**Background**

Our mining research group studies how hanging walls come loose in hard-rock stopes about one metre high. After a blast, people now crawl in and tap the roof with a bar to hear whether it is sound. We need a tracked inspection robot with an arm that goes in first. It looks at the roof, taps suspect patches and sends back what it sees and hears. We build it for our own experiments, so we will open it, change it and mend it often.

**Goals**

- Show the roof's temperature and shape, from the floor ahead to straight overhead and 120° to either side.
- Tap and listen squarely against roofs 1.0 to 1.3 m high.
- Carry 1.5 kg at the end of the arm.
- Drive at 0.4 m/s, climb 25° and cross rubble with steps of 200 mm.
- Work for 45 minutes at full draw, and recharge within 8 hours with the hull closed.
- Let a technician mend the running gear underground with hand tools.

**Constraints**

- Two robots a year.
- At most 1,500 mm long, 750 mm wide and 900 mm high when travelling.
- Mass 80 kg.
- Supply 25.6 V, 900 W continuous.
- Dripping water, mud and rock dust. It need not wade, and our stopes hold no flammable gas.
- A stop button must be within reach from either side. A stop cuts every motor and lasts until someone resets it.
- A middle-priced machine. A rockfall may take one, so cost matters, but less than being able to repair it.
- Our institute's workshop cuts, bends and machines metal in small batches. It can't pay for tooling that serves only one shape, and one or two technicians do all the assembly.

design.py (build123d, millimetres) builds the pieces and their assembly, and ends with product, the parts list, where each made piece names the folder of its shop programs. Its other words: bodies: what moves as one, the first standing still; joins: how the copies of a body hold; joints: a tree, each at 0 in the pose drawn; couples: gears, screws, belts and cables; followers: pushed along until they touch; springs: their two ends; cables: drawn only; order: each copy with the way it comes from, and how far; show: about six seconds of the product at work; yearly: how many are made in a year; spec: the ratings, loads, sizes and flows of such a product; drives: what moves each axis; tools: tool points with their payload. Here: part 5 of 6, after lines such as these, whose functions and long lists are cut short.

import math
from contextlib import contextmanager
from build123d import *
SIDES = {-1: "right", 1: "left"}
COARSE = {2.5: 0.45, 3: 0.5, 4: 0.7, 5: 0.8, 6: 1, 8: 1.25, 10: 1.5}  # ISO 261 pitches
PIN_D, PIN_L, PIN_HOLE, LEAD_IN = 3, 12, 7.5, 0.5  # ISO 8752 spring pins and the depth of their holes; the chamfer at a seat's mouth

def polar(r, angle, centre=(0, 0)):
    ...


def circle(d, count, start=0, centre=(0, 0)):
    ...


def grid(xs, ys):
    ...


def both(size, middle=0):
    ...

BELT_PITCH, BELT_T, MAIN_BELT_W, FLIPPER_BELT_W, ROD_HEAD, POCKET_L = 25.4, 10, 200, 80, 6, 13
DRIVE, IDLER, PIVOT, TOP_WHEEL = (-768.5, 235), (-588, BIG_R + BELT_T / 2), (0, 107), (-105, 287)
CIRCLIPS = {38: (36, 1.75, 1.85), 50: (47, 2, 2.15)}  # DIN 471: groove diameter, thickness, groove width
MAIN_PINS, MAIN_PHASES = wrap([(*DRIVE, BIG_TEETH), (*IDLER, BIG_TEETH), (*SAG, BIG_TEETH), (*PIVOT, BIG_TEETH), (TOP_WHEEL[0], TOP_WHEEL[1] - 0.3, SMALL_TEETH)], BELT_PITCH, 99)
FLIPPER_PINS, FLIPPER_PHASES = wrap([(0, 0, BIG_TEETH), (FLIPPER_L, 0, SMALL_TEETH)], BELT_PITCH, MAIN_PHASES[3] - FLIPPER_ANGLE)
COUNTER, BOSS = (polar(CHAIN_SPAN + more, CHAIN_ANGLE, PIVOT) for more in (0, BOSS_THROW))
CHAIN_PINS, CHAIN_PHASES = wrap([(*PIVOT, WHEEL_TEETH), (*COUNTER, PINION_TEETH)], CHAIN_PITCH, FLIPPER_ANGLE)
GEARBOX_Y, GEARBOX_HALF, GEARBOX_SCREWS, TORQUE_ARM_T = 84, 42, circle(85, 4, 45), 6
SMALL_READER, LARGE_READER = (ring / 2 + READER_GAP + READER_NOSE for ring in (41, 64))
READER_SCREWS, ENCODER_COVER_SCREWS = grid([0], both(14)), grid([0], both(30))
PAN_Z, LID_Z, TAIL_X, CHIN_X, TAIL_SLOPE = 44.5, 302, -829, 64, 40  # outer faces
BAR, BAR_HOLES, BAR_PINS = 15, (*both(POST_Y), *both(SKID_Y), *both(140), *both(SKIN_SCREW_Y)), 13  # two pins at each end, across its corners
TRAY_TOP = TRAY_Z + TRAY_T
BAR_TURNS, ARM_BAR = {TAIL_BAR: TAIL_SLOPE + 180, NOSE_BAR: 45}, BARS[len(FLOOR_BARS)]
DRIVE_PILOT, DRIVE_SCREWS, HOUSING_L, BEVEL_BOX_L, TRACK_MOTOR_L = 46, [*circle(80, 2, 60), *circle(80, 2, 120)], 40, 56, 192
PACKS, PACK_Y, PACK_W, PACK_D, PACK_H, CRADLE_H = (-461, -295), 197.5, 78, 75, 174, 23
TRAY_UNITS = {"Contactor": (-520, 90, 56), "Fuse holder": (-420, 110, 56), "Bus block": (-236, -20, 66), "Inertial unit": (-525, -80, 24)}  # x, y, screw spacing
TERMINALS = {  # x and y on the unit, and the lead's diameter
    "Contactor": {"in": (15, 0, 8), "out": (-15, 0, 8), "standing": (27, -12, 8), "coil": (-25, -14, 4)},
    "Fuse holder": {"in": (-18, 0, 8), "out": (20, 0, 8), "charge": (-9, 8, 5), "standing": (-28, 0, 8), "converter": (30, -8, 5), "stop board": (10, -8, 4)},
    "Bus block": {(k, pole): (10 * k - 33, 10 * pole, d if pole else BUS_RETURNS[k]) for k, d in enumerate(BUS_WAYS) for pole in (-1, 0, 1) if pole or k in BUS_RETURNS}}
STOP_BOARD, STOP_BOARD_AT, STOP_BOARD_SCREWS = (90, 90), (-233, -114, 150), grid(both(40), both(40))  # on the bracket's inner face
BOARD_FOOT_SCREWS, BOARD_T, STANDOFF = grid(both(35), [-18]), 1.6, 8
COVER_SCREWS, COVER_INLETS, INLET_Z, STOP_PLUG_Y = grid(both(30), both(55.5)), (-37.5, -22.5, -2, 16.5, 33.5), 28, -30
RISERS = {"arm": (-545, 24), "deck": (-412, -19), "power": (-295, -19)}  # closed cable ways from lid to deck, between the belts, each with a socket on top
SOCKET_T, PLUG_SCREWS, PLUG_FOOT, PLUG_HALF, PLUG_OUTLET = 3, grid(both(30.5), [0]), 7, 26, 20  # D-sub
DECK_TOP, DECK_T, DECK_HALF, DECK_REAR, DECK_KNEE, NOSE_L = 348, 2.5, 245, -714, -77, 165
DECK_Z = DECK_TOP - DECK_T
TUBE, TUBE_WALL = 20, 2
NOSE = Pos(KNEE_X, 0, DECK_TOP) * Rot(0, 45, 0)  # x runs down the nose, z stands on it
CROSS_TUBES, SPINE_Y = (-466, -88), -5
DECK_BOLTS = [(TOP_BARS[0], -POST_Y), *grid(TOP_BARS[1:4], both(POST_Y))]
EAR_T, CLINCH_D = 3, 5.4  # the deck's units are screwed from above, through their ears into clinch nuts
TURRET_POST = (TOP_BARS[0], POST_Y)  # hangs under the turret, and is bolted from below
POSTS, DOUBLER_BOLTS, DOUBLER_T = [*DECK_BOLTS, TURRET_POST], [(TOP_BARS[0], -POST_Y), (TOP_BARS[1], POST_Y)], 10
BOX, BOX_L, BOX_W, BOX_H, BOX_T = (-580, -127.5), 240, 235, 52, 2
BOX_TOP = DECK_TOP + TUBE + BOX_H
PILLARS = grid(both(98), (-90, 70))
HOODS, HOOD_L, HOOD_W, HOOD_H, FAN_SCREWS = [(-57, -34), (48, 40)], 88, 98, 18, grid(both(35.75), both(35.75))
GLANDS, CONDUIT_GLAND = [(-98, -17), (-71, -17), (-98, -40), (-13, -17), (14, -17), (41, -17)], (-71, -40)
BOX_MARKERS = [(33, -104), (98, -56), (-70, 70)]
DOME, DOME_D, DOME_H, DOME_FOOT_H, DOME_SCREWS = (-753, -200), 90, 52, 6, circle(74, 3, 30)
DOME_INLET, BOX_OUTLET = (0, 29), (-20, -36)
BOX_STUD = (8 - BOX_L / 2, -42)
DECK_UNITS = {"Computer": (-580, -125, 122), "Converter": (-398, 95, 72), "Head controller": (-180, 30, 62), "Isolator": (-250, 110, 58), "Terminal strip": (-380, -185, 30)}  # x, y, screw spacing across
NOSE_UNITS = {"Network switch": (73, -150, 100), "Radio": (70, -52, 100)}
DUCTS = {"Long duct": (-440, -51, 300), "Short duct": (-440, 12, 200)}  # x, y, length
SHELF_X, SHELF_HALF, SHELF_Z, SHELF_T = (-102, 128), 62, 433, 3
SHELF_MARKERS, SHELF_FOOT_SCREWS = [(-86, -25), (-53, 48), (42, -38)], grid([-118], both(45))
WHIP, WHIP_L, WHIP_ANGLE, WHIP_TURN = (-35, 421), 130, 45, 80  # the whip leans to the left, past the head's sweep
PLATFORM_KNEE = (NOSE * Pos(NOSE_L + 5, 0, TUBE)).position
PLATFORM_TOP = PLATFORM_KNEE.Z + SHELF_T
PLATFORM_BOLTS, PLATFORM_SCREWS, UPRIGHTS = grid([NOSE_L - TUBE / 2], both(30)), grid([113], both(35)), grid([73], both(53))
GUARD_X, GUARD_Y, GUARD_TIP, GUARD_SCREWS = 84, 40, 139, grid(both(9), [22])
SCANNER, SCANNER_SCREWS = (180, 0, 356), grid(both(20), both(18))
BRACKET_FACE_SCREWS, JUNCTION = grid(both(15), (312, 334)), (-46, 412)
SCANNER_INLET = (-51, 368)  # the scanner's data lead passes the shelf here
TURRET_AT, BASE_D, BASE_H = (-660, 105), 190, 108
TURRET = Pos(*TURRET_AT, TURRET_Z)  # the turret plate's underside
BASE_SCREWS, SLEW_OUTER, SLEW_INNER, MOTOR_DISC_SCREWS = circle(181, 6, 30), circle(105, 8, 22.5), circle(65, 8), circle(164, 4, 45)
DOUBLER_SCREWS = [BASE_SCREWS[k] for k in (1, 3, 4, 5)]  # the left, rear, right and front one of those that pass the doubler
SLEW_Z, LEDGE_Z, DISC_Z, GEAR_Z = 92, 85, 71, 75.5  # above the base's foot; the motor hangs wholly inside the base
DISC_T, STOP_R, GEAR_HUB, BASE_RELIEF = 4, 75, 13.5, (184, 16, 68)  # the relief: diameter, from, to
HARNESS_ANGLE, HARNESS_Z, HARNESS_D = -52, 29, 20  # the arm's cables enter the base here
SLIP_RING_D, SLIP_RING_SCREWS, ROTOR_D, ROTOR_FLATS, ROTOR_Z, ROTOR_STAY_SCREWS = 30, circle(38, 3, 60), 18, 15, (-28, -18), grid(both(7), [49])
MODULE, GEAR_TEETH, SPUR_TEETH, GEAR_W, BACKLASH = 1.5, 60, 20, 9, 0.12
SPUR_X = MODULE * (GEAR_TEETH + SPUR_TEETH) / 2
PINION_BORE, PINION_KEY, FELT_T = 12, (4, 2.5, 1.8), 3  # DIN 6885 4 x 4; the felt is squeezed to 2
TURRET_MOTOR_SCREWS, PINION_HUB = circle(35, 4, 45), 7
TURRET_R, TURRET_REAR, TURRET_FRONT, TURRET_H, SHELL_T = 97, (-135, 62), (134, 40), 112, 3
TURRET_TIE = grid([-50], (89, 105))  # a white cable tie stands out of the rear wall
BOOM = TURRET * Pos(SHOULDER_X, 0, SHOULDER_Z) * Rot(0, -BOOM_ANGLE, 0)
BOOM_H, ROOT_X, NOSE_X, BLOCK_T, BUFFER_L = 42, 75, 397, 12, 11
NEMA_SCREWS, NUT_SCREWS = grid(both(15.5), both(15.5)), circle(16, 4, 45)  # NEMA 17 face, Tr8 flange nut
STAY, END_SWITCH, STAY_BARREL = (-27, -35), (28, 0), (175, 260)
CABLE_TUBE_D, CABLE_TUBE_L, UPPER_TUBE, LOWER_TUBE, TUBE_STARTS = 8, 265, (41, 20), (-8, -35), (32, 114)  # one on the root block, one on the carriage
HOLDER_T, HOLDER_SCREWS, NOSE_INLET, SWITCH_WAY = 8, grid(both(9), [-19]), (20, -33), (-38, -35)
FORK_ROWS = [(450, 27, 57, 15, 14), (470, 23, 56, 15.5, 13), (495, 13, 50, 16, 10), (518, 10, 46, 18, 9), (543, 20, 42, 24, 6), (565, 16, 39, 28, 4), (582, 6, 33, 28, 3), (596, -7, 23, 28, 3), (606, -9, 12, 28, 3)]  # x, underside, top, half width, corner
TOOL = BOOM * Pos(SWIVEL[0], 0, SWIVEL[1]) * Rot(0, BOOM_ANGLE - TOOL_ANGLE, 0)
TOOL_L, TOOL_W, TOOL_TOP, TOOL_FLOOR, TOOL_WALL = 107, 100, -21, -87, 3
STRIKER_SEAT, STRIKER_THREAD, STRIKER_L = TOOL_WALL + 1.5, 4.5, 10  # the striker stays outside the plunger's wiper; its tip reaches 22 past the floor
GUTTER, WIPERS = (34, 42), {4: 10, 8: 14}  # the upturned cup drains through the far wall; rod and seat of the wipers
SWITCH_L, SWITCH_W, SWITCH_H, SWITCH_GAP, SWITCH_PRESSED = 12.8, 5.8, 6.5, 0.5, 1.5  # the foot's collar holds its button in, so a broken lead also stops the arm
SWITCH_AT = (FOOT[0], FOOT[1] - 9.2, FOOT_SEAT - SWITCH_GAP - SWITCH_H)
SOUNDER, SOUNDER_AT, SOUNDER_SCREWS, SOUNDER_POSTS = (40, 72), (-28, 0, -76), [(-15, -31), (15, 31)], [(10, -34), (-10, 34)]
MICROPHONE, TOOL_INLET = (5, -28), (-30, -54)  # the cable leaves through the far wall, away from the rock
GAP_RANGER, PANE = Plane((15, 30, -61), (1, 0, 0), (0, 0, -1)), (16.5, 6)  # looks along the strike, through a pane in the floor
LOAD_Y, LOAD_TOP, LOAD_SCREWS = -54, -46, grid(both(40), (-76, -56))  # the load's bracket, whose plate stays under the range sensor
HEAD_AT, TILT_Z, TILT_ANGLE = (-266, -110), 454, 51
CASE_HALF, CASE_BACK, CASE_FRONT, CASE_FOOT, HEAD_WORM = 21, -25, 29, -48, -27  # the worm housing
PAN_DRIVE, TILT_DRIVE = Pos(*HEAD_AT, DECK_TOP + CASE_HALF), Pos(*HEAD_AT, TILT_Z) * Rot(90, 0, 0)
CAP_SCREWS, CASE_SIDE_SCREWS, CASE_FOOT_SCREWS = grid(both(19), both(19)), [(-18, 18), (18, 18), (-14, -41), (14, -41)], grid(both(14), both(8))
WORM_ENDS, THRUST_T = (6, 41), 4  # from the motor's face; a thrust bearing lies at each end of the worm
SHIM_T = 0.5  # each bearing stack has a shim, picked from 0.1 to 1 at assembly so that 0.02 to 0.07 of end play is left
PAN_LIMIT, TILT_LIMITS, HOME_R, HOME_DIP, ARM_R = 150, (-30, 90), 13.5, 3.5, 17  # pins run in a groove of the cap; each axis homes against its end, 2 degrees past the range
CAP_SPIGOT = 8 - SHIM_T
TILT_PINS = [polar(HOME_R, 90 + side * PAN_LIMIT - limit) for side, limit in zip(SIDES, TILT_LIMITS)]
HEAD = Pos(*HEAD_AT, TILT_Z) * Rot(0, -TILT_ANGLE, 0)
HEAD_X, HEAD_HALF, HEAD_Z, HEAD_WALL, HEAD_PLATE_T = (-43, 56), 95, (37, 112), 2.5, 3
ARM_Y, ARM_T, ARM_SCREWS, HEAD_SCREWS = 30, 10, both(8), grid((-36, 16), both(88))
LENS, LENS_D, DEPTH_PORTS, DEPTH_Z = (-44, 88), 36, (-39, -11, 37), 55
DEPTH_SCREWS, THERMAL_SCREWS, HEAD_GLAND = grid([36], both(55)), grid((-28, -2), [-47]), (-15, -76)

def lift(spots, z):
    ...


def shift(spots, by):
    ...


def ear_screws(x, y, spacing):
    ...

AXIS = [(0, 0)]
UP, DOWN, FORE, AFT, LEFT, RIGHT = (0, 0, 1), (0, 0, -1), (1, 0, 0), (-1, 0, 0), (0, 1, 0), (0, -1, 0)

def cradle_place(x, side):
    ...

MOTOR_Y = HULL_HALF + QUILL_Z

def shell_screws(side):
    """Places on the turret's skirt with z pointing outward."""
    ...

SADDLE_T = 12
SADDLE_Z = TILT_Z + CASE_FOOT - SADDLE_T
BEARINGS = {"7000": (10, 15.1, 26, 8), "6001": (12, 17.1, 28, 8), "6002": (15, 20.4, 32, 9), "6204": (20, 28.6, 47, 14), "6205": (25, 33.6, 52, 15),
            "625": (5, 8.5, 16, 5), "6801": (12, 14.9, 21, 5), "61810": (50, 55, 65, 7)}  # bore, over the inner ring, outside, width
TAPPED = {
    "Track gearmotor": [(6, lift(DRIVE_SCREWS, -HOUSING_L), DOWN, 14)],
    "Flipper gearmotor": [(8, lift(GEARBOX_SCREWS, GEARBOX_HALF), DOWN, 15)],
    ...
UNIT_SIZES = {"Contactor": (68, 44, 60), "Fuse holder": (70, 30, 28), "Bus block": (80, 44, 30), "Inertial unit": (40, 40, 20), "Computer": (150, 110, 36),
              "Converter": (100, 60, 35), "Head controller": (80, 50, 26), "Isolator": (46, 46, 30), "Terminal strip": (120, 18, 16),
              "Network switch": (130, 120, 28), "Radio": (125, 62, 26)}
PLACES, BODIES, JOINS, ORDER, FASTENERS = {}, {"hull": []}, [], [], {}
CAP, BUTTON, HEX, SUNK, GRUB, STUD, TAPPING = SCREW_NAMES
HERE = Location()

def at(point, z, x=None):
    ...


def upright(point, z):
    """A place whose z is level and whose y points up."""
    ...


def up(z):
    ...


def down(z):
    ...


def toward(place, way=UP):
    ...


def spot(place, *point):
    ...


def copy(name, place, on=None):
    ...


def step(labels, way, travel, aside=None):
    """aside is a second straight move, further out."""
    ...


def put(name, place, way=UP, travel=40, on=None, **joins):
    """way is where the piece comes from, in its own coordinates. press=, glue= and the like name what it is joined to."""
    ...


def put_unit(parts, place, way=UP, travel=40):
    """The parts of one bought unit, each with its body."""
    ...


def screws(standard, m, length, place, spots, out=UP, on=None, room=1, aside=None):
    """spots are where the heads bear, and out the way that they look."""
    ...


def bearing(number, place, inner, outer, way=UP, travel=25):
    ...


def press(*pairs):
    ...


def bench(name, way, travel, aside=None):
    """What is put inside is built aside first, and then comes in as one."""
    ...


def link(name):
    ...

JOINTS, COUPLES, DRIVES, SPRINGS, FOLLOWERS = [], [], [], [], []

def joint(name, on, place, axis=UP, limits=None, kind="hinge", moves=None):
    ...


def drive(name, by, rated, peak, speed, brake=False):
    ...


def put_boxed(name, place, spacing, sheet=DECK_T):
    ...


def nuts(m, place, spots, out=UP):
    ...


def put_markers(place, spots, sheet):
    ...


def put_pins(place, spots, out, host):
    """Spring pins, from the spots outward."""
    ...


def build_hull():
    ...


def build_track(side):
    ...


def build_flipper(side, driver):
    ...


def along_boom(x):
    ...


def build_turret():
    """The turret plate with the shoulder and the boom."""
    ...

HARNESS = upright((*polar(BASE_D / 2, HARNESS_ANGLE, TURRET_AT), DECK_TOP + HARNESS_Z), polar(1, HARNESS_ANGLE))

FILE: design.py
def build_arm():
    foot = Pos(*TURRET_AT, DECK_TOP)
    base = put("Turret base", foot)
    put("Stop pin 6x22", foot * Pos(-STOP_R, 0, LEDGE_Z), press=base)
    put("Harness grommet", HARNESS, travel=15, press=base)
    put("Felt seal", foot * up(BASE_H), glue=base)
    put_unit({"Slewing outer ring": "hull", "Slewing inner ring": "turret"}, foot * up(SLEW_Z))
    screws(CAP, 5, 20, foot, lift(SLEW_OUTER, SLEW_Z + 9.5))
    with link("turret"):
        put("Turret spigot", TURRET)
        with bench("turret", UP, 30):
            build_turret()
        gear = put("Turret gear", foot * up(GEAR_Z), DOWN, 100)
        screws(BUTTON, 5, 40, foot, lift(SLEW_INNER, GEAR_Z), DOWN)
    with bench("turret motor", DOWN, 100):
        put("Motor disc", foot * up(DISC_Z))
        place = foot * Pos(SPUR_X, 0, DISC_Z)
        motor = put_unit({"Turret gearmotor": "hull", "Turret gearmotor shaft": "turret pinion"}, place, DOWN)
        screws(SUNK, 4, 10, place, lift(TURRET_MOTOR_SCREWS, DISC_T))
        with link("turret pinion"):
            put("Key 4x4x14", place * at((PINION_BORE / 2 - PINION_KEY[1], 0, 12), FORE, UP), travel=10)
            pinion = put("Turret pinion", place * up(GEAR_Z - DISC_Z))
            screws(GRUB, 4, 5, place, [(-PINION_BORE / 2 - 5, 0, GEAR_Z - DISC_Z + GEAR_W + PINION_HUB / 2)], AFT)
    screws(CAP, 4, 12, foot, lift(MOTOR_DISC_SCREWS, DISC_Z), DOWN)
    put("Encoder ring 64", foot * up(DISC_Z - 8), DOWN, 80, on="turret", glue=gear)
    reader = foot * at((-LARGE_READER, 0, DISC_Z), DOWN, AFT)
    put("Encoder reader", reader)
    screws(CAP, 3, 12, reader, lift(READER_SCREWS, 8))
    flange = foot * up(GEAR_Z - GEAR_HUB)
    put_unit({"Slip ring": "turret", "Slip ring rotor": "hull"}, flange, DOWN, 120)
    screws(BUTTON, 3, 8, flange, lift(SLIP_RING_SCREWS, -2.5), DOWN, "turret")
    put("Rotor stay", flange, DOWN, 80)
    screws(BUTTON, 3, 8, foot, lift(ROTOR_STAY_SCREWS, DISC_Z - 3), DOWN)
    with link("turret"):
        put("Right turret shell", TURRET, RIGHT, 110)
        put("Left turret shell", TURRET, LEFT, 110)
        for side in SIDES:
            for seat in shell_screws(side):
                screws(BUTTON, 3, 10, TURRET * seat, lift(AXIS, 0))
    joint("turret", "hull", TURRET, UP, [-170, 170])
    joint("turret pinion", "hull", place)
    COUPLES.append({"follows": "turret pinion", "drive": "turret", "ratio": -GEAR_TEETH / SPUR_TEETH, "between": [pinion, gear]})
    drive("turret", motor, 15, 25, 30, True)


def worm_drive(name, shaft, place, turning, fixed, moves, limits, torque):
    """One of the head's two drives. turning is the place of its output shaft."""
    worm_body, face = f"{name} worm", place * at((CASE_FRONT, HEAD_WORM, 0), AFT, UP)
    housing = put("Worm housing", place)
    lower = bearing("6801", place * up(-18), moves, fixed, travel=45)
    with bench(f"{name} wheel", toward(place), 60), link(moves):
        shaft = put(shaft, turning)
        wheel = put("Head worm wheel", turning, travel=50)
        screws(GRUB, 4, 5, turning, [(10.5, 0, 8.5)], FORE)
    put("Shim 12x16", turning * up(13), on=moves)
    with bench(f"{name} cap", toward(place), 30):
        cap = put("Worm housing cap", place * up(CASE_HALF))
        upper = bearing("6801", place * up(CASE_HALF - CAP_SPIGOT), moves, fixed, DOWN)
    screws(SUNK, 3, 8, place, lift(CAP_SCREWS, CASE_HALF + 3))
    with bench(f"{name} motor", toward(face, DOWN), 60):
        motor = put_unit({"Head motor": fixed, "Head motor shaft": worm_body}, face)
        thrust = {"Thrust bearing seat": fixed, "Thrust bearing race": worm_body}
        put_unit(thrust, face * up(WORM_ENDS[0] - THRUST_T), travel=55)
        with link(worm_body):
            worm = put("Head worm", face, travel=55)
            screws(GRUB, 3, 4, face, [(6, 0, 15)], FORE)
            put("Shim 5x10", face * up(WORM_ENDS[1]))
        put_unit(thrust, face * down(WORM_ENDS[1] + SHIM_T + THRUST_T), DOWN)
    screws(CAP, 3, 45, face, lift(NEMA_SCREWS, -40), DOWN)
    end = bearing("625", face * up(CASE_FRONT - CASE_BACK - 5), worm_body, fixed)
    press(*zip(lower, (shaft, housing)), *zip(upper, (shaft, cap)), (end[1], housing))  # the end bearing's inner ring is only a push fit on the motor's ground shaft
    joint(name, fixed, place, UP, limits, moves=moves)
    joint(worm_body, fixed, face)
    COUPLES.append({"follows": worm_body, "drive": name, "ratio": 50, "between": [worm, wheel], "unit": True})
    drive(name, motor, torque, 5, 60)


def put_gland(place, wall):
    put("Cable gland", place)
    put("Gland nut", place * down(-wall), travel=10)


def build_head():
    worm_drive("head pan", "Pan shaft", PAN_DRIVE, PAN_DRIVE, "hull", "pan", list(both(PAN_LIMIT)), 3)
    with bench("tilt", UP, 20), link("pan"):
        worm_drive("head tilt", "Head shaft", TILT_DRIVE, HEAD * at((0, 0, 0), RIGHT, DOWN), "pan", "head", [limit - TILT_ANGLE for limit in TILT_LIMITS], 4)
        saddle = Pos(*HEAD_AT, SADDLE_Z)
        put_pins(saddle, [(0, HOME_R, PIN_L - HOME_DIP)], DOWN, put("Pan saddle", saddle, DOWN))
        screws(SUNK, 4, 20, saddle, lift(CASE_FOOT_SCREWS, 0), DOWN)
    screws(GRUB, 5, 12, saddle, [(17.5, 0, SADDLE_T / 2)], FORE, "pan")
    with link("head"):
        right, left = (HEAD * upright((0, side * ARM_Y, 0), (0, side, 0)) for side in SIDES)
        with bench("right tilt arm", RIGHT, 40):
            put_pins(right, lift(TILT_PINS, PIN_L - HOME_DIP - ARM_T / 2), DOWN, put("Tilt arm", right))
        put("Tilt arm", left)
        screws(GRUB, 5, 12, HEAD, lift(grid([0], both(ARM_Y)), -17.5), DOWN)
        plate = HEAD * up(HEAD_Z[0])
        put("Head plate", plate)
        screws(SUNK, 4, 12, plate, lift(grid(ARM_SCREWS, both(ARM_Y)), HEAD_PLATE_T))
        put_gland(plate * Pos(HEAD_GLAND) * down(0), HEAD_PLATE_T)
        for name, spots in (("Depth camera", DEPTH_SCREWS), ("Thermal camera", THERMAL_SCREWS)):
            put(name, plate * up(HEAD_PLATE_T))
            screws(BUTTON, 4, 8, plate, lift(spots, 0), DOWN)
        with bench("head case", toward(HEAD), 80):
            case = put("Head case", HEAD)
            port = HEAD * at((HEAD_X[1], *LENS), FORE)
            bezel = put("Lens bezel", port, glue=case)
            put("Germanium window", port * up(3), glue=bezel)
        screws(TAPPING, 2.9, 13, plate, lift(HEAD_SCREWS, 0), DOWN)


def build_deck():
    deck = put("Deck plate", HERE)
    crosswise = lambda place: place * Pos(0, TUBE - DECK_HALF, 0) * Rot(0, 0, 90)
    rails, noses = [], []
    for side in SIDES:
        rails.append(put("Side rail", Pos(DECK_REAR, side * (DECK_HALF - TUBE / 2), DECK_TOP), weld=deck))
        noses.append(put("Nose rail", NOSE * Pos(0, side * (DECK_HALF - TUBE / 2), 0), weld=[deck, rails[-1]]))
    cross = [put("Cross tube", crosswise(Pos(x, 0, DECK_TOP)), weld=[deck, *rails]) for x in CROSS_TUBES]
    put("Nose tube", crosswise(NOSE * Pos(NOSE_L - TUBE / 2, 0, 0)), weld=[deck, *noses])
    spine = put("Spine tube", Pos(DECK_REAR, SPINE_Y, DECK_TOP), weld=[deck, cross[0]])
    rear = put("Rear tube", crosswise(Pos(DECK_REAR + TUBE / 2, 0, DECK_TOP)), weld=[deck, rails[0], spine])
    place = Pos(*DOME, DECK_TOP + TUBE)
    bracket = put("Dome bracket", place, weld=[rails[0], rear])
    put("Cable sleeve", place * Pos(DOME_INLET) * down(0), travel=15, press=bracket)
    put_boxed("Antenna", place * up(DECK_T), 30)
    put("Dome foot", place * up(DECK_T))
    put("Dome", place * up(DECK_T + DOME_FOOT_H))
    screws(TAPPING, 2.9, 16, place, lift(DOME_SCREWS, 0), DOWN)

    for name, (x, y, spacing) in DECK_UNITS.items():
        place = Pos(x, y, DECK_TOP)
        ears = ear_screws(0, 0, spacing)
        press(*((nut, deck) for nut in step([copy("Clinch nut M4", place * Pos(ear) * down(-DECK_T)) for ear in ears], DOWN, 10)))
        put_unit({name: None, **({"Isolator key": None} if name == "Isolator" else {})}, place)
        screws(BUTTON, 4, 8, place, lift(ears, EAR_T))
    for name, (x, y, spacing) in NOSE_UNITS.items():
        put_boxed(name, NOSE * Pos(x, y), spacing)
    for name, (x, y, _) in DUCTS.items():
        put(name, Pos(x, y, DECK_TOP), glue=deck)
    step([copy("Box pillar", Pos(*point, DECK_TOP)) for point in shift(PILLARS, BOX)], UP, 20)
    screws(BUTTON, 4, 10, HERE, lift(shift(PILLARS, BOX), DECK_Z), DOWN)

    put("Platform", HERE, (1, 0, 1))
    screws(BUTTON, 5, 35, NOSE, lift(PLATFORM_BOLTS, TUBE + SHELF_T))
    step([copy("Lock nut M5", NOSE * Pos(point) * down(-DECK_T)) for point in PLATFORM_BOLTS], toward(NOSE, DOWN), 15)
    for turn in (0, 180):
        place = Pos(GUARD_X, 0, PLATFORM_KNEE.Z) * Rot(0, 0, turn)
        put("Nose guard", place, DOWN)
        screws(BUTTON, 5, 16, place, lift(GUARD_SCREWS, SHELF_T))
        step([copy("Lock nut M5", place * Pos(point) * down(-SHELF_T)) for point in GUARD_SCREWS], DOWN, 15)
    step([copy("Shelf upright", Pos(*point, PLATFORM_TOP)) for point in UPRIGHTS], UP, 20)
    screws(BUTTON, 4, 10, HERE, lift(UPRIGHTS, PLATFORM_KNEE.Z), DOWN)
    with bench("shelf", UP, 200):
        shelf = put("Shelf", HERE)
        put("Whip antenna", upright((SHELF_X[0] - SHELF_T, *WHIP), AFT) * Rot(0, 0, WHIP_TURN))
        put("Thin nut M6", upright((SHELF_X[0], *WHIP), FORE), travel=10)
        put("Antenna amplifier", HERE, DOWN, glue=shelf)
        face = SHELF_X[1] + SHELF_T
        put("Junction block", Pos(face, *JUNCTION), FORE)
        screws(BUTTON, 4, 8, HERE, [(SHELF_X[1], JUNCTION[0] - 8, z) for z in both(7, JUNCTION[1])], AFT)
        put("Cable sleeve", upright((SHELF_X[1], *SCANNER_INLET), AFT), travel=15, press=shelf)
        put("Scanner converter", HERE, AFT, 20)
        place = Pos(SCANNER)
        put("Scanner bracket", place, FORE)
        screws(CAP, 4, 12, HERE, [(face + SHELF_T, y, z) for y, z in BRACKET_FACE_SCREWS], FORE)
        put_unit({"Laser scanner": None, "Scanner cap": None, "Scanner plug": None}, place)
        screws(CAP, 3, 8, place, lift(SCANNER_SCREWS, -SHELF_T), DOWN)
        put_markers(up(SHELF_Z + SHELF_T), SHELF_MARKERS, SHELF_T)
    screws(BUTTON, 4, 12, HERE, lift(SHELF_FOOT_SCREWS, DECK_TOP + SHELF_T), room=50)
    nuts(4, HERE, lift(SHELF_FOOT_SCREWS, DECK_Z), DOWN)
    screws(BUTTON, 4, 12, HERE, lift(PLATFORM_SCREWS, PLATFORM_KNEE.Z), DOWN)
    nuts(4, HERE, lift(PLATFORM_SCREWS, PLATFORM_TOP + SHELF_T))
    screws(BUTTON, 4, 10, HERE, lift(UPRIGHTS, SHELF_Z + SHELF_T))

    with bench("head", UP, 40):
        build_head()
    screws(BUTTON, 4, 8, HERE, lift(shift(CASE_SIDE_SCREWS, HEAD_AT), DECK_Z), DOWN)
    with bench("arm", UP, 90):
        build_arm()
    screws(CAP, 5, 12, Pos(TURRET_AT), lift([point for point in BASE_SCREWS if point not in DOUBLER_SCREWS], DECK_Z), DOWN)
    put("Arm doubler", up(DECK_Z - DOUBLER_T), DOWN)
    screws(CAP, 5, 20, Pos(TURRET_AT), lift(DOUBLER_SCREWS, DECK_Z - DOUBLER_T), DOWN)
    screws(STUD, 6, 25, HERE, lift([TURRET_POST], DECK_Z - 25.5), DOWN)
    put("Short post", Pos(*TURRET_POST, LID_Z), DOWN, 20)


def build_deck_box():
    top = Pos(*BOX, BOX_TOP)
    with bench("deck box", UP, 70):
        box = put("Deck box", top)
        put("Cable sleeve", top * upright((BOX_T - BOX_L / 2, *BOX_OUTLET), FORE), travel=15, press=box)
        for point in (*GLANDS, CONDUIT_GLAND):
            put_gland(top * upright((BOX_L / 2, *point), FORE), BOX_T)
        for hood, (seat, way) in zip(HOODS, ((down(-BOX_T), UP), (up(-BOX_T - 25), DOWN))):  # the front fan blows in on the computer's ribs, and the rear one, turned over, blows out
            place = top * Pos(hood)
            put("Fan hood", place)
            put("Fan", place * seat, way)
            screws(TAPPING, 3.9, 38, place, lift(FAN_SCREWS, -BOX_T - 25), DOWN)
        put_markers(top, BOX_MARKERS, BOX_T)
        screws(BUTTON, 4, 10, top, [(BOX_STUD[0], -BOX_W / 2, BOX_STUD[1])], RIGHT)
        nuts(4, top, [(BOX_STUD[0], BOX_T - BOX_W / 2, BOX_STUD[1])], LEFT)
    screws(BUTTON, 4, 10, top, lift(PILLARS, 0), room=200)


PLUGS = {name: Pos(*centre, DECK_Z + SOCKET_T) * Rot(0, 0, 0 if name == "arm" else 180) for name, centre in RISERS.items()}
build_hull()
FLIPPER_SPROCKETS = {side: build_track(side) for side in SIDES}
for flipper_side, sprocket in FLIPPER_SPROCKETS.items():
    build_flipper(flipper_side, sprocket)
with bench("deck", UP, 100):
    build_deck()
for bolt in DECK_BOLTS:
    screws(BUTTON, 6, 30 if bolt in DOUBLER_BOLTS else 16, HERE, [(*bolt, DECK_TOP)], room=75)
screws(BUTTON, 6, 30, HERE, lift([TURRET_POST], ARM_BAR[1] - BAR / 2), DOWN, room=220)  # through the pan's chute, between the belts
for riser, outlet in PLUGS.items():
    put("Power plug" if riser == "power" else "Riser plug", outlet, travel=50)
    screws(CAP, 3, 10, outlet, lift(PLUG_SCREWS, PLUG_FOOT), room=40)
build_deck_box()


# ---- Pieces
ALLOY, SHEET, STEEL, C45, ACETAL = "aluminium 6061-T6", "aluminium 5052-H32", "free-cutting steel 11SMnPb30", "steel C45", "acetal (POM)"
BLACK, BRIGHT, ZINC, NAVY, SKY = "#26282b paint", "aluminium", "zinc steel", "#1f2550 paint", "#3f93dc paint"
MADE = [  # material, finish, pieces
    (ALLOY, "#26282b anodised", "Side frame", "Outer flipper plate", "Inner flipper plate", "Small hub", "Idler hub", "Drive hub", "Double hub", "Bearing boss", "Tip block",
     "Worm housing", "Worm housing cap", "Pan saddle", "Tilt arm", "Drive housing", "Arm doubler"),
    (ALLOY, BRIGHT, "Cross bar", "Arm bar", "Deck post", "Short post", "Jack block", "Flipper web", "Shaft collar", "Bearing spacer", "Stub spacer", "Box pillar", "Shelf upright", "Motor disc", "Turret spigot", "Turret plate", "Shoulder cheek", "Left shoulder cheek", "Cowl hub",
     "Worm bearing block", "Shoulder motor block", "Cowl lip", "Root block", "Nose block", "Carriage", "Ram", "Swivel boss", "Flipper cap", "Torque arm", "Pinion spacer", "Cable tube"),
    (ALLOY, SKY, "Head plate"),
    (ALLOY, NAVY, "Turret base"),
    ("aluminium 6063-T6", BLACK, "Side rail", "Nose rail", "Cross tube", "Nose tube", "Spine tube", "Rear tube"),
    (SHEET, BLACK, "Deck plate", "Dome bracket", "Belly pan", "Hull lid", "Rear bulkhead", "Front bulkhead", "Tray", "Battery strap", "Scanner bracket"),
    (SHEET, BRIGHT, "Shelf", "Nose guard", "Load bracket"),
    (SHEET, "#c9b48c paint", "Board bracket", "Platform"),
    (SHEET, "#8a8469 paint", "Deck box"),
    (SHEET, SKY, "Cowl"),
    (STEEL, ZINC, "Wheel axle", "Tip spacer", "Worm coupling"),
    (STEEL, "yellow zinc steel", "Axle cap"),
    (C45, "blackened steel", "Drive shaft", "Chain wheel", "Turret pinion"),
    ("tool steel O1", "blackened steel", "Striker"),
    ("hardened shaft steel", "ground steel", "Shoulder shaft", "Head shaft", "Pan shaft", "Boom rod", "Tip axle"),
    ("alloy steel 42CrMo4", "blackened steel", "Long flipper shaft", "Short flipper shaft"),
    ("alloy steel 42CrMo4", "ground steel", "Countershaft"),
    ("aluminium 7075-T6", BRIGHT, "Turret gear", "Front stub", "Shaft coupling", "Flipper hub"),
    ("stainless steel 303", "stainless steel", "Stay barrel", "Tool foot"),
    ("spring steel", "spring steel", "Foot spring"),
    (ACETAL, "white plastic", "Windowed sprocket", "Front sprocket", "Inner sprocket", "Small sprocket", "Wear strip", "Skid", "Nose shoe"),
    ("PA12", "#e9e0c4 paint", "Pack cradle"),
    (ACETAL, "#55524a plastic", "Road roller"),
    (ACETAL, "#26282b plastic", "Pack rail", "Flipper bearing", "Flipper bearing cap"),
    ("PA12", "#e8d21c paint", "Lens bezel"),
    ("acrylic", "#1c2c6e plastic", "Blue panel", "Control panel"),
    ("acrylic", "clear", "Ranger pane"),
    ("felt", "grey felt", "Felt seal"),
    ("foam", "black rubber", "Board gasket"),
    ("PA12", NAVY, "Left turret shell", "Right turret shell"),
    ("PA12", "#2450c8 paint", "Fork"),
    ("PA12", "#ece6cf paint", "Tool lid", "Tool box", "Servo cover", "Foot bridge"),
    ("PA12", SKY, "Head case"),
    ("PA12", "white paint", "Dome"),
    ("PA12", BLACK, "Fan hood", "Worm guard", "Chain guard", "Chain guard back", "Chain guard cap", "Encoder cover", "Board cover", "Contactor cover", "Fuse cover", "Bus cover",
     "Cable riser", "Rotor stay", "Tube holder", "Dome foot"),
    ("FR4", "black", "Stop board", "Sounder board"),
]
BELT = "modular plastic conveyor chain (flush grid belt), pitch 25.4, {} wide, {} links"
PACK = "four-quadrant servo drive 24 V {} with brake output, safe torque off and display"
SHOULDER_SET, HEAD_SET = "worm reducer set module 1.5, 50:1", "worm reducer set module 0.8, 50:1"
SOLD = [  # the unit as sold, then its parts: name, material, finish, grams
    (BELT.format(MAIN_BELT_W, len(MAIN_PINS)), ("Main belt", "PP", "#4a47a0 plastic", 2400), ("Main belt rods", "PP", "#d8dae6 plastic", 13)),
    (BELT.format(FLIPPER_BELT_W, len(FLIPPER_PINS)), ("Flipper belt", "PP", "#4a47a0 plastic", 550), ("Flipper belt rods", "PP", "#d8dae6 plastic", 7)),
    (f"roller chain 08B-2, {len(CHAIN_PINS)} links with a connecting link", ("Roller chain", "steel", "steel", 755)),
    ("sprocket 08B-2, 14 hardened teeth, bore 25, two keyways 8", ("Chain pinion", C45, "steel", 340)),
    ("brushless bevel planetary gear motor 24 V 300 W 32:1, hollow shaft 22, with spring brake and encoder", ("Track gearmotor", "steel", "black paint", 3200), ("Track gearmotor quill", "steel", "steel", 600)),
    ("brushless worm gear motor 24 V 200 W 450:1, self-locking, hollow shaft 25 with a slip clutch set to 150 N m, with encoder", ("Flipper gearmotor", "aluminium", "grey paint", 4000), ("Flipper gearmotor quill", "steel and bronze", "steel", 1150)),
    ("flat brushless planetary gear motor 50 mm 24 V 49:1, 6 N m, 3.2 A, with spring brake and keyed shaft 12", ("Turret gearmotor", "steel", "steel", 520), ("Turret gearmotor shaft", "steel", "steel", 32)),
    ("brushless planetary gear motor 32 mm 24 V 60 W 24:1, 1.8 N m", ("Shoulder gearmotor", "steel", "steel", 290), ("Shoulder gearmotor shaft", "steel", "steel", 12)),
    (SHOULDER_SET, ("Shoulder worm wheel", "bronze rim on aluminium", "bronze", 380), ("Shoulder worm", "hardened steel", "steel", 160)),
    ("lead screw stepper motor NEMA 17 x 40, 2 A, Tr8 x 2, 300 long, with encoder", ("Boom motor", "steel", "black paint", 305), ("Boom screw", "stainless steel 304", "steel", 99), ("Lead nut", "brass", "brass", 14)),
    ("worm gear servo actuator 24 V 4 N m, self-locking, with horn and idler, RS-485", ("Swivel servo", "aluminium", "black plastic", 160), ("Swivel servo horn", "aluminium", "aluminium", 20)),
    ("tubular push solenoid 25 x 50, stroke 20, 24 V 48 W, 10% duty, with return spring", ("Solenoid", "steel", "zinc steel", 145), ("Solenoid plunger", "steel", "steel", 20)),
    ("stepper motor NEMA 17 x 40, 1.7 A, 0.42 N m, with encoder and long D shaft", ("Head motor", "steel", "black paint", 300), ("Head motor shaft", "steel", "steel", 10)),
    ("thrust ball bearing F5-12M, 5 x 12 x 4, 1.2 kN", ("Thrust bearing seat", "bearing steel", "ground steel", 0.8), ("Thrust bearing race", "bearing steel", "ground steel", 1.4)),
    ("angular contact ball bearing 7000, 10 x 26 x 8, 30 degrees, sealed", ("Bearing 7000 inner ring", "bearing steel", "ground steel", 6), ("Bearing 7000 outer ring", "bearing steel", "ground steel", 13)),
    ("capsule slip ring 30 mm, 6 x 10 A and 24 x 2 A", ("Slip ring", "ABS", "black plastic", 55), ("Slip ring rotor", "ABS", "black plastic", 35)),
    (HEAD_SET, ("Head worm wheel", "phosphor bronze", "bronze", 110), ("Head worm", "hardened steel", "steel", 26)),
    ("bolted crossed roller bearing 55 x 120 x 15, sealed", ("Slewing outer ring", "bearing steel", "ground steel", 610), ("Slewing inner ring", "bearing steel", "ground steel", 380)),
    ("thin section bearing 50 x 65 x 7, radial, 6.1 kN", ("Bearing 61810 inner ring", "bearing steel", "ground steel", 22), ("Bearing 61810 outer ring", "bearing steel", "ground steel", 30)),
    ("rotary shaft seal 25 x 40 x 7, type AS, nbr", ("Shaft seal", "rubber", "black rubber", 12)),
    *[(f"rod wiper {rod} x {seat} x 3, nbr", (name, "rubber", "black rubber", seat / 35)) for name, (rod, seat) in zip(("Plunger wiper", "Foot wiper"), WIPERS.items())],
    ("rubber grommet for an 82 mm hole in 1 mm sheet, bore 76", ("Motor grommet", "rubber", "black rubber", 9)),
    ("shim ring 5 x 10 x 0.5, steel, DIN 988", ("Shim 5x10", "steel", "bright steel", 0.2)),
    ("precision shim ring 12 x 16 x 0.5, steel", ("Shim 12x16", "steel", "bright steel", 0.3)),
    ("sealed subminiature microswitch 12.8 x 6.5 x 5.8, 2 mm stroke, 30 V 0.1 A", ("Foot switch", "PBT", "black plastic", 0.9), ("Foot switch button", "PBT", "red plastic", 0.1)),
    ("flanged plain bush 25 x 28 x 21, flange 35, plastic", ("Flanged bush", "filled pa6 with solid lubricant", "dark grey plastic", 4.6)),
    ("wrapped composite bush 10 x 12 x 15", ("Guide bush", "steel with PTFE lining", "tin-plated steel", 3.9)),
    ("wrapped composite bush 20 x 23 x 20", ("Ram bush", "steel with PTFE lining", "tin-plated steel", 15)),
    ("polyurethane buffer sleeve 10 x 16 x 11", ("Buffer", "TPU", "black rubber", 1.6)),
    *[(f"shaft circlip DIN 471 {d} x {t}, groove {bore} x {wide}", (f"Circlip {d}", "spring steel", "blackened spring steel", d * t / 10)) for d, (bore, t, wide) in CIRCLIPS.items()],
    *[(f"spring pin ISO 8752 6 x {long}", (f"Stop pin 6x{long}", "spring steel", "blackened spring steel", long / 7)) for long in (16, 22)],
    ("spring pin ISO 8752 3 x 12", ("Spring pin 3x12", "spring steel", "blackened spring steel", 0.4)),
    ("parallel key DIN6885 A 4 x 4 x 14, steel C45", ("Key 4x4x14", C45, "bright steel", 1.7)),
    ("rubber grommet for a 20 mm hole, bore 17", ("Harness grommet", "rubber", "black rubber", 1.5)),
    ("sealed D-sub connector, 50 crimp contacts of 7.5 A: socket in a panel frame, plug in a side-entry hood", ("Riser socket", "PA6", "black plastic", 26), ("Riser plug", "PA6", "black plastic", 40)),
    ("sealed D-sub connector 8W8, 8 crimp contacts of 40 A: socket in a panel frame, plug in a side-entry hood", ("Power socket", "PA6", "black plastic", 38), ("Power plug", "PA6", "black plastic", 52)),
    ("self-adhesive foam strip 38 x 3, 140 long", ("Battery pad", "foam", "black rubber", 3)),
    ("GX20 panel socket, 2 sleeves, 250 V, 10 A, with its nut", ("Charging socket", "zinc", "chrome", 19), ("Socket nut", "zinc", "chrome", 3)),
    *[(f"parallel key DIN6885 A 6 x 6 x {length}, steel C45", (f"Key 6x6x{length}", C45, "bright steel", length / 3.7)) for length in (25, 32)],
    *[(f"parallel key DIN6885 A 8 x 7 x {length}, steel C45", (f"Key 8x7x{length}", C45, "bright steel", length / 2.4)) for length in (32, 70)],
    ("penny washer 6.4 x 30 x 1.5", ("Tip washer", "steel", "yellow zinc steel", 8)),
    ("clip-on wear profile for a 5 mm edge, 350 long", ("Edge strip", "HDPE", "#b9bcc0 plastic", 14)),
    ("brass board spacer M3, 8 high, with stud", ("Standoff", "brass", "brass", 1.8)),
    ("locknut M16 x 1.5 for a cable gland, nylon", ("Gland nut", "PA6", "light grey plastic", 1.3)),
    ("push-in strain relief grommet for a 10 mm hole and a 5 mm cable", ("Cable sleeve", "rubber", "black rubber", 0.7)),
    ("magnetic encoder ring 64 x 46 x 8, two tracks", ("Encoder ring 64", "steel", "black", 95)),
    ("magnetic encoder ring 41 x 15 x 8, two tracks", ("Encoder ring 41", "steel", "black", 70)),
    ("magnetic encoder ring 41 x 25 x 8, two tracks", ("Flipper encoder ring", "steel", "black", 50)),
    ("absolute magnetic encoder reader 5 V 0.1 A, BiSS-C", ("Encoder reader", "zinc", "zinc", 30)),
    ("inductive proximity switch M6 x 35, 24 V, 2 mm range on all metals", ("End switch", "stainless steel 303", "stainless steel", 8)),
    ("LiFePO4 battery 25.6 V 40 Ah with protection board and thermistor", ("Battery", "ABS", "#2b2f36 plastic", 9500)),
    (PACK.format("50 A"), ("Red drive pack", "ABS", "#303337 plastic", 1150), ("Red pack window", "PC", "#d8434a plastic", 2)),
    (PACK.format("30 A, two channels"), ("Green drive pack", "ABS", "#303337 plastic", 1150), ("Green pack window", "PC", "#3c7a6a plastic", 2), ("Pack plug", "PC", "#1f6fc0 plastic", 12)),
    ("contactor 24 V coil 4 W, 150 A, with a mirror contact", ("Contactor", "PA6", "black plastic", 430)),
    ("fuse holder with 80 A, 15 A and 10 A fuses, 32 V", ("Fuse holder", "PA6", "black plastic", 90)),
    ("two-pole distribution block 125 A with six fused ways: 40, 40, 25, 20, 10 and 5 A", ("Bus block", "PA6", "red plastic", 225)),
    ("battery isolator switch 100 A with key", ("Isolator", "PA6", "black plastic", 110), ("Isolator key", "PA6", "red plastic", 5)),
    ("terminal strip, 12 ways, 24 A", ("Terminal strip", "PA6", "#e6dcae plastic", 60)),
    ("inertial measuring unit 12 V 0.5 W", ("Inertial unit", "aluminium", "orange paint", 55)),
    ("battery monitor with display and lamps 24 V 1 W", ("Display", "ABS", "#27468f plastic", 120)),
    ("emergency stop button 22 mm, 30 mm head, twist release, 2 NC, 24 V 3 A", ("Stop button", "PA6", "#e0b020 plastic", 30), ("Stop mushroom", "PA6", "#d8262a plastic", 8)),
    ("panel nut M22 x 1, nylon", ("Stop button nut", "PA6", "black plastic", 2)),
    ("embedded computer 12 V 35 W, with CAN and RS-485", ("Computer", "aluminium", "black paint", 850)),
    ("DC-DC converter 24 V to 12 V 10 A and 5 V 2 A", ("Converter", "aluminium", "aluminium", 380)),
    ("three-axis stepper controller 24 V 3 x 2.5 A, CAN", ("Head controller", "ABS", "#cfe8e6 plastic", 120)),
    ("network switch, five ports, 12 V 4 W", ("Network switch", "steel", "#45443f paint", 450)),
    ("mesh radio 12 V 6 W", ("Radio", "aluminium", "#d5d8dc paint", 280), ("Radio plug", "brass", "brass", 6)),
    ("whip antenna 2.4 GHz on an M6 stud", ("Whip antenna", "ABS", "#8c8a80 plastic", 6)),
    ("antenna amplifier 2.4 GHz, fed through its coaxial lead, self-adhesive", ("Antenna amplifier", "ABS", "#8d9096 plastic", 45)),
    ("isolated DC-DC converter 24 V to 24 V 50 W, finned", ("Scanner converter", "aluminium", "black paint", 750)),
    ("junction box, four ways, 24 V", ("Junction block", "PA6", "#e9dfa6 plastic", 20)),
    ("scanning laser range finder 24 V 8 W, 270 degrees", ("Laser scanner", "PC", "black plastic", 200), ("Scanner cap", "PC", "#ee6420 plastic", 15), ("Scanner plug", "PC", "#d9b81e plastic", 1)),
    ("puck antenna 2.4 GHz", ("Antenna", "ABS", "black plastic", 45)),
    ("axial fan 80 x 80 x 25, 12 V 2 W, 64 m3/h", ("Fan", "PBT", "black plastic", 74)),
    *[(f"slotted wiring duct 25 x 40 with lid, self-adhesive, {long} long", (name, "PVC", "#8d9096 plastic", long / 4)) for name, (_, _, long) in DUCTS.items()],
    ("reflective marker ball 14 mm on M4 stud", ("Marker ball", "PA6", "#dfe6f2 plastic", 2)),
    ("infrared range sensor 5 V 30 mA", ("Range sensor", "ABS", "black plastic", 4)),
    ("electret microphone 5 V 0.5 mA in a flanged rubber boot for a 10 mm hole", ("Microphone", "rubber", "black rubber", 0.9)),
    ("thermal camera 640 x 480, 12 V 2.5 W", ("Thermal camera", "aluminium", "black paint", 210)),
    ("depth camera 12 V 2.5 W", ("Depth camera", "ABS", "black plastic", 170)),
    ("germanium window 30 x 2", ("Germanium window", "germanium", "black glass", 7.5)),
]
STANDARD = {"Washer M10": "ISO7089 M10", "Washer M6": "ISO7089 M6", "Lock nut M10": "ISO7040 M10", "Lock nut M5": "ISO7040 M5", "Lock nut M4": "ISO10511 M4", "Lock nut M3": "ISO10511 M3", "Thin nut M6": "ISO4035 M6", "Dome nut M6": "DIN1587 M6",
            "Cable gland": "GLAND M16", "Clinch nut M4": "CLINCH M4",
            **{f"Bearing {number} {ring} ring": f"BEARING {number}" for number in BEARINGS if number not in ("61810", "7000") for ring in ("inner", "outer")},
            **{name: f"{standard} {'' if standard == TAPPING else 'M'}{m}x{length}" for name, (standard, m, length) in FASTENERS.items()}}


def thread(male, d, start, end, pitch=None):
    return {"male": male, "d": d, "pitch": pitch or COARSE[d], "from": list(start), "to": list(end)}


THREADS = {name: [thread(False, m, mouth, Vector(mouth) + Vector(way) * depth) for m, mouths, way, depth in rows for mouth in mouths] for name, rows in TAPPED.items()}
THREADS |= {"Red drive pack": THREADS["Drive pack"], "Green drive pack": THREADS["Drive pack"], "Standoff": [*THREADS["Standoff"], thread(True, 3, (0, 0, 0), (0, 0, -6))],
            "Stop button": [thread(True, 22, (0, 0, 0), (0, 0, -14), 1)], "Stop button nut": [thread(False, 22, (0, 0, 0), (0, 0, 5), 1)],
            "Gland nut": [thread(False, 16, (0, 0, 0), (0, 0, 5), 1.5)], "Marker ball": [thread(True, 4, (0, 0, 0), (0, 0, -8))],
            "Charging socket": [thread(True, 20, (0, 0, 0), (0, 0, 11.5), 1)], "Socket nut": [thread(False, 20, (0, 0, 0), (0, 0, 4.5), 1)],
            "Power socket": THREADS["Riser socket"], "Whip antenna": [thread(True, 6, (0, 0, 0), (0, 0, -9))],
            "End switch": [thread(True, 6, (0, 0, 0), (0, 0, 35))], "Solenoid plunger": [thread(True, 4, (0, 0, -STRIKER_SEAT - STRIKER_THREAD), (0, 0, -STRIKER_SEAT))]}
PIECES = {name: {"folder": name.lower().replace(" ", "_"), "material": material, "finish": finish} for material, finish, *names in MADE for name in names}
PIECES |= {name: {"bought": unit, "material": material, "finish": finish, "grams": round(grams, 1), **({"threads": THREADS[name]} if name in THREADS else {})}
           for unit, *parts in SOLD for name, material, finish, grams in parts}
PIECES |= {name: {"bought": size} for name, size in STANDARD.items()}
PIECES["Cable gland"]["finish"] = "#e4e0d2 plastic"
PIECES["Stay barrel"]["threads"] = [thread(False, 6, (0, 0, z), (0, 0, z + 22)) for z in (0, STAY_BARREL[1] - STAY_BARREL[0] - 22)]
PIECES["Root block"]["threads"] = [thread(False, 6, (*hole, 0), (*hole, BLOCK_T)) for hole in (STAY, END_SWITCH)]
PIECES["Load bracket"]["threads"] = [thread(False, 4, (x, LOAD_Y, z), (x, LOAD_Y - SHELF_T, z)) for x, z in LOAD_SCREWS]
for springy in ("Edge strip", "Circlip 38", "Circlip 50"):
    PIECES[springy]["flexible"] = True


CABLES = []
RED, DARK, GREY, PALE, WHITE, GREEN, TEAL, YELLOW, BLUE = (f"{colour} plastic" for colour in ("#c0282c", "#1c1c1e", "#8c8a80", "#b9c4dc", "#e6e6e0", "#2f9a58", "#2a8f9a", "#d9b81e", "#2a62b8"))


def cable(d, finish, *route, bend=3.5):
    """A cable along corners, which it rounds with a radius of bend diameters. A word names the body that carries the next corners, a place gives their coordinates."""
    body, place, corners = "hull", HERE, []
    for item in route:
        if isinstance(item, str):
            body = item
        elif isinstance(item, Location):
            place = item
        else:
            corners.append((body, Vector(spot(place, *item))))
    runs = [b - a for (_, a), (_, b) in zip(corners, corners[1:])]
    wanted = [0, *(bend * d * math.tan(math.radians(a.get_angle(b)) / 2) for a, b in zip(runs, runs[1:])), 0]
    through = []
    for k, run in enumerate(runs):
        share, way = min(1, run.length / (wanted[k] + wanted[k + 1] or 1)), run.normalized()
        ends = [(corners[k][0], corners[k][1] + way * wanted[k] * share), (corners[k + 1][0], corners[k + 1][1] - way * wanted[k + 1] * share)]
        through += [[on, [round(c, 1) for c in point], [round(c, 3) for c in way]] for on, point in ends[:1 if (ends[1][1] - ends[0][1]).length < 2 else 2]]
    through[-1][1] = [round(c, 1) for c in corners[-1][1]]
    CABLES.append({"d": d, "finish": finish, "through": through})


def hanging(d, finish, *route):
    cable(d, finish, *route, bend=40)


BUNDLE = [(0, 0), *circle(10.6, 6)]  # seven leads side by side

def board_terminal(k):
    """From one of the stop board's plugs down through its sleeve, round the cover and up."""
    x, y, z = STOP_BOARD_AT[0] - COVER_INLETS[k], STOP_BOARD_AT[1], STOP_BOARD_AT[2] + STOP_PLUG_Y
    return (x, y + STANDOFF + BOARD_T, z), (x, y + INLET_Z, z), (x, y + INLET_Z, 80), (x, -56, 80), (x, -56, 244 + 6 * k)


def terminal(name, key, high):
    """Up from a unit on the tray, through its cover."""
    x, y = shift([TERMINALS[name][key][:2]], TRAY_UNITS[name])[0]
    return (x, y, TRAY_TOP + UNIT_SIZES[name][2]), (x, y, high)


def down_to(name, key, high):
    return terminal(name, key, high)[::-1]


def bus(k, pole, high):
    """Up from the bus block's k-th way; pole is 1 for plus, -1 for minus and 0 for a return in the middle row."""
    return terminal("Bus block", (k, pole), high)


def up_riser(name, k, low=262, aside=0):
    x, y = RISERS[name]
    return (x - 21 + 7 * k, y + aside, low), (x - 21 + 7 * k, y + aside, DECK_Z - 10)


def from_plug(name, k, run):
    v, w = BUNDLE[k]
    return PLUGS[name], (-PLUG_HALF, v, PLUG_OUTLET + w), (-PLUG_HALF - run, v, PLUG_OUTLET + w), HERE


def into_base(k):
    return HARNESS, (*BUNDLE[k], 11), (*BUNDLE[k], -18), HERE


def to_rotor(k):
    x, y = shift(BUNDLE, TURRET_AT)[k]
    return *into_base(k), (*polar(40, HARNESS_ANGLE, (x, y)), 362), (x, y, 362), (x, y, DECK_TOP + GEAR_Z - GEAR_HUB + ROTOR_Z[0])


def from_slip_ring(u, v):
    return "turret", TURRET, (u, v, 0), (u, v, 16)


def round_shoulder(y):
    """Under and behind the shoulder shaft, so that the cable slackens as the boom rises."""
    return (-2, y, 46), (-64, y, 46), "boom", BOOM, (-17, y, 31)


def in_gland(k, aside=0):
    y, z = BOX[1] + GLANDS[k][0] + aside, BOX_TOP + GLANDS[k][1]
    return (BOX[0] + BOX_L / 2 - 12, y, z), (BOX[0] + BOX_L / 2 + 45, y, z)


# Power: battery, fuse, isolator, contactor, bus block, drive packs
cable(8, RED, (-457, 8, 239), (-457, 8, 272), *down_to("Fuse holder", "in", 272))
cable(8, RED, *terminal("Fuse holder", "out", 252), *up_riser("power", 2, 252))
for x, y in ((-236, -14.5), (-227.5, -23.5)):
    cable(8, RED, (RISERS["power"][0] + PLUG_HALF, y, 370), (x, y, 370), (x, 60, 370), (x - 8, 87, 370))
cable(8, RED, *terminal("Contactor", "in", 264), *up_riser("power", 4, 264))
cable(8, RED, *terminal("Contactor", "out", 200), (-480, 56, 200), (-269, 56, 200), *bus(0, 1, 200)[::-1])
cable(8, DARK, (-457, -92, 239), (-457, -92, 272), *bus(0, -1, 272)[::-1])
for way, pack_side in enumerate(SIDES, 1):
    face = pack_side * 154
    for pole, colour in ((1, RED), (-1, DARK)):  # each pack has its own pair
        cable(5, colour, *bus(way, pole, 250), (-440 + 4 * pole, face, 250), (-440 + 4 * pole, face, 184))
        cable(5, colour, *bus(way + 2, pole, 228), (-273 + 4 * pole, face, 228), (-273 + 4 * pole, face, 184))
        hanging(4, colour, cradle_place(PACKS[1], pack_side) * up(CRADLE_H), (58 - 9 * pole, 23, 46), (58 - 9 * pole, 23, 14), (58, 43, 34 + 3 * pole), (30, 43, 34 + 3 * pole))  # through the green pack's blue plug
    for k, colour in enumerate((WHITE, GREEN, RED, DARK, TEAL, WHITE)):  # enable and CAN from pack to pack
        z = 120 + 11 * k
        hanging(5, colour, (PACKS[1] - 30, face, z), (PACKS[1] - 55, face, z), (PACKS[0] + 62, face + pack_side * 8, z - 20 + 4 * k), (PACKS[0] + 50, face, z), (PACKS[0] + 30, face, z))
    cable(12, DARK, (PACKS[0] - 30, face, 140), (-560, face, 140), (-640, pack_side * MOTOR_Y, 140), (-640, pack_side * MOTOR_Y, DRIVE[1] - 38))  # track motor
    for x, z in ((-486, 228), (-478, 244)):  # its encoder and its brake
        cable(4, GREY, (x, face, 184), (x, face, z), (-520, pack_side * 140, z + 14), (-550, pack_side * MOTOR_Y, z), (DRIVE[0] + TRACK_MOTOR_L, pack_side * MOTOR_Y, z))
cable(9, DARK, (-312, 154, 184), (-312, 154, 218), (-312, GEARBOX_Y, 218), (-312, GEARBOX_Y, COUNTER[1] - 15))  # flipper motor
cable(4, GREY, (-SMALL_READER - 8, -182, PIVOT[1]), (-100, -182, PIVOT[1]), (-168, -150, 72), (-168, -40, 72), (-188, 20, 72), (-188, 125, 72), (-230, 154, 150), (-265, 154, 150))  # flipper encoder
cable(5, RED, (-551, 192.5, 190), (-551, 125, 190), *down_to("Fuse holder", "charge", 190))  # charging socket
cable(5, DARK, (-551, 192.5, 182), (-551, 56, 182), (-259, 56, 182), *bus(1, 0, 182)[::-1])
cable(8, RED, *terminal("Contactor", "standing", 172), *down_to("Fuse holder", "standing", 172))  # standing rail, at full section as far as its fuse
cable(5, RED, *terminal("Fuse holder", "converter", 256), *up_riser("deck", 6, 256))
cable(5, DARK, *bus(5, 0, 262), *up_riser("deck", 5))
for pole, colour in ((1, RED), (-1, DARK)):  # head controller, on the drive rail
    cable(4, colour, *bus(5, pole, 270), *up_riser("deck", 3.5 + pole / 2, 270))
    cable(4, colour, *from_plug("deck", 4 + pole, 26), (-345, -3, 393), (-300, 44 + 3 * pole, 393), (-255, 44 + 3 * pole, 358), (-220, 44 + 3 * pole, 358))
# Stop circuit
cable(4, RED, *board_terminal(0), *down_to("Fuse holder", "stop board", 244))
cable(4, DARK, *bus(6, 0, 130), (board_terminal(0)[0][0], -56, 150), *board_terminal(0)[-2::-1])  # the return leaves the same jacket
cable(4, YELLOW, *board_terminal(1), (-520, -135, 250), (-551, -130, 190), (-551, -167, 190))
cable(4, BLUE, *board_terminal(2), *down_to("Contactor", "coil", 256))  # the contactor's coil and mirror contact, and the precharge
cable(4, GREEN, *board_terminal(3), (-322, -154, 262), (-322, -154, 184))  # the packs' enable
cable(4, GREEN, (-455, -154, 184), (-455, -154, 278), (-455, 154, 278), (-455, 154, 184))
cable(4, GREY, *board_terminal(4), *up_riser("deck", 1, 268))  # heartbeat, reset and state
cable(4, GREY, *from_plug("deck", 6, 16), (-368, -32, 398), (-385, -72, 398), *in_gland(5, -3)[::-1], (-488, -92, 403), (-488, -92, 372), (-505, -92, 372))
cable(4, YELLOW, (-551, -167, 182), (-551, -125, 182), (-566, -60, 165), (-566, 100, 165), (-600, 145, 196), (-600, 167, 196))  # from the right stop button to the left one
# Signals in the hull
cable(4, TEAL, (-470, -154, 184), (-470, -154, 256), *up_riser("deck", 0, 256))  # CAN
cable(4, TEAL, *from_plug("deck", 1, 22), (-362, -34, 394), (-380, -80, 394), *in_gland(4, -3)[::-1], (-488, -120, 403), (-488, -120, 372), (-505, -120, 372))
cable(4, TEAL, (-470, 154, 184), (-470, 154, 215), (-530, 140, 215), (-530, -140, 215), (-510, -154, 170), (PACKS[0] - 30, -154, 170))
cable(4, TEAL, (-525, -80, 85), (-525, -80, 125), (-515, -154, 125), (PACKS[0] - 30, -154, 125))  # inertial unit
cable(4, TEAL, (-600, -186, 172), (-600, -186, 156), (-520, -154, 156), (PACKS[0] - 30, -154, 156))  # display
# Arm
ARM_FEED = [((x, -154, 184), (x, -154, 240), (-520, -80, 262)) for x in (-318, -310, -294, -286)]  # from the right green pack
ARM_FEED.insert(2, up_riser("deck", 2)[::-1])  # the tool's RS-485 comes down from the computer
TOOL_LEAD = "#c9c6b8 plastic"
for k, (d, colour) in enumerate(((5, DARK), (4, GREY), (5, TOOL_LEAD), (4, GREY), (5, DARK))):  # shoulder motor and encoder, tool, turret encoder and motor
    cable(d, colour, *ARM_FEED[k], *up_riser("arm", k + 1))
    if k < 3:
        cable(d, colour, *from_plug("arm", k, 8), *to_rotor(k))
for pole, colour in ((1, RED), (-1, DARK)):  # the tool's supply, from the 5 A way; it joins the RS-485 in the arm's plug
    cable(4, colour, *bus(6, pole, 278), (-330, 24 + 4 * pole, 278), *up_riser("arm", 6, 278, 4 * pole))
cable(4, TOOL_LEAD, *from_plug("deck", 2, 30), (-350, -40, 396), (-368, -84, 398), *in_gland(5, 3)[::-1], (-488, -82, 403), (-488, -82, 364), (-505, -82, 364))  # RS-485, to the computer's port
cable(5, DARK, *from_plug("arm", 6, 8), *into_base(6), (-612, 83.6, 372))
cable(4, GREY, *from_plug("arm", 3, 8), *into_base(3), (-700, 62, 378), (-735, 105, 380), (-735, 105, 415), (-717, 105, 415))
cable(5, DARK, *from_slip_ring(10, 2), (30, -8, 36), (100, -8, 36), (100, 8, 30))  # shoulder motor
cable(4, GREY, *from_slip_ring(0, -11), (14, -70, 16), (-4, -69, 34), (-22.5, -69, 34))  # shoulder encoder
cable(5, DARK, (-220, 32, 358), (-260, 32, 358), (-300, 30, 376), (-440, 30, 376), (-500, 8, 376), (-586, 6, 377), *to_rotor(4))  # boom motor, its encoder and the end switches
cable(5, DARK, *from_slip_ring(-9, 0), *round_shoulder(-8), (ROOT_X - 48, -8, 33))
cable(3, DARK, "boom", BOOM, (62, 28, BOOM_H), (46, 28, BOOM_H), (46, 20.9, 54))
cable(3, DARK, "boom", BOOM, (422, 28, BOOM_H), (434, 28, BOOM_H), (428, 14, 22), (424, -20, 20), (420, -40, 18), (395, -40, 8), (370, -38, 7), (60, -38, 7), (55, -20.9, 30))  # tied to the stay
# The tool's lead runs forward in the upper tube, round the nose block and through its sleeve, and back to the carriage's tube.
# That last stretch hangs under the boom, and its loop takes up the stroke. Its contacts go into their housing after threading.
UPPER, LOWER, INLET = ((y, BOOM_H + h) for y, h in (UPPER_TUBE, LOWER_TUBE, NOSE_INLET))
ARCH = (TUBE_STARTS[0] + CABLE_TUBE_L + 5, *UPPER), (339, 41, 72), (380, 41, 77), (404, 43, 64)
cable(5, TOOL_LEAD, *from_slip_ring(-5, -8), *round_shoulder(-26), (-14, -10, 56), (6, *UPPER), *ARCH, (412, 46, 36), (414, 52, 9), (430, 52, 9), (430, *INLET), (380, *INLET), (225, 24, 0),
      "slide", (95, 26, LOWER[1]), (95, *LOWER), (TUBE_STARTS[1] + CABLE_TUBE_L, *LOWER))
hanging(5, TOOL_LEAD, "slide", BOOM, (TUBE_STARTS[1] + CABLE_TUBE_L, *LOWER), (392, *LOWER), (414, -2, -22), (429, 25, -92), "tool", TOOL, (-85, 70, -142), (TOOL_INLET[0], 78, -110), (TOOL_INLET[0], 78, TOOL_INLET[1]),
        (TOOL_INLET[0], 54, TOOL_INLET[1]), (TOOL_INLET[0], 43, TOOL_INLET[1]), (TOOL_INLET[0], 24, TOOL_INLET[1]), (-18, 22, SOUNDER_AT[2] + BOARD_T))
cable(9, DARK, "boom", BOOM, *ARCH, bend=3)  # its chafing sleeve
cable(3, DARK, "boom", along_boom(STAY_BARREL[1] - 5), *[(*polar(9.6, angle, STAY), 0) for angle in range(200, 540, 45)], bend=2.8)
cable(2.5, WHITE, "turret", TURRET, *[(TURRET_REAR[0] + x, *TURRET_TIE[k]) for x, k in ((6, 0), (-11, 0), (-11, 1), (6, 1))])
TIE_X, TIE_LOW, TIE_HIGH, TIE_HALF, _ = FORK_ROWS[4]
cable(2, DARK, "slide", BOOM, *[(TIE_X, y * (TIE_HALF + 1.2), z) for y, z in ((-0.1, TIE_LOW - 1.2), (-1, TIE_LOW - 1.2), (-1, TIE_HIGH + 1.2), (1, TIE_HIGH + 1.2), (1, TIE_LOW - 1.2), (0.1, TIE_LOW - 1.2))])
cable(2, DARK, "slide", BOOM, *[(TIE_X + rise / 3, 4 - TIE_HALF, TIE_HIGH + rise) for rise in (1.2, 9)])
for start, *corners in (((-14, 8), (-14, 8, -52), (-10, 17, -52), (14, 17, -52), (21, 8.7, -52)), ((-14, -22), (-14, -22, -64), (*MICROPHONE, -64), (*MICROPHONE, TOOL_FLOOR + 7)), ((-14, -8), (-13, -8, -35.2)),
                        ((-24, -30), (-24, -30, -36), (3, -34, -36), (3, -TOOL_W / 2, -36)), ((-24, 30), (-24, 30, -46), (34, 26, -36), (45, 12, -36), (TOOL_L / 2, 12, -36)),
                        ((-33, -30), (-33, -30, -48), (-18, 26, -48), tuple(GAP_RANGER.origin + (0, 0, 13)), tuple(GAP_RANGER.origin))):  # solenoid, microphone, servo, range sensors
    cable(2, RED, "tool", TOOL, (*start, SOUNDER_AT[2] + BOARD_T), *corners)
for start, *corners in (((-14, 10.5), (-14, 10.5, -48), (-10, 17, -48), (14, 17, -48), (21, 8.7, -48)), ((-14, -10.5), (-13, -10.5, -35.2))):  # returns of solenoid and servo
    cable(2, DARK, "tool", TOOL, (*start, SOUNDER_AT[2] + BOARD_T), *corners)
for pole, colour in ((1, RED), (-1, DARK)):  # foot switch
    x, y, z = SWITCH_AT[0] - SWITCH_L / 2, SWITCH_AT[1] - 1 + pole, SWITCH_AT[2] + 4
    cable(1.2, colour, "tool", TOOL, (-14 - pole, -31, SOUNDER_AT[2] + BOARD_T), (-14 - pole, -31, -60), (-2, y, -60), (6, y, z), (x, y, z))
# Deck
for k, colour, y in ((0, RED, 80), (4, DARK, 88)):  # converter
    cable(5, colour, *from_plug("deck", k, 22), (-352, -10, 398), (-328, 40, 398), (-328, y, 370), (-348, y, 370))
cable(5, DARK, (-420, 65, 360), (-420, 36, 360), (-420, 36, 402), (-420, -70, 402), (-400, -185, 392), (-400, -185, 364))
cable(5, DARK, (-505, -150, 376), *[(-486, -140.5, 403)], in_gland(3)[1], (-385, -185, 392), (-380, -185, 364))  # computer's supply
cable(4, TEAL, (-505, -113.5, 374), (-484, -113.5, 374), (-484, -113.5, 403), in_gland(4)[1], (-380, -70, 398), (-230, -18, 398), (-200, -18, 362), (-200, 5, 362))
cable(4, DARK, (-180, 5, 362), (-180, -18, 362), (-180, -18, 397), (-160, -137, 397), (-160, -137, 369), (-189, -137, 369))  # pan motor
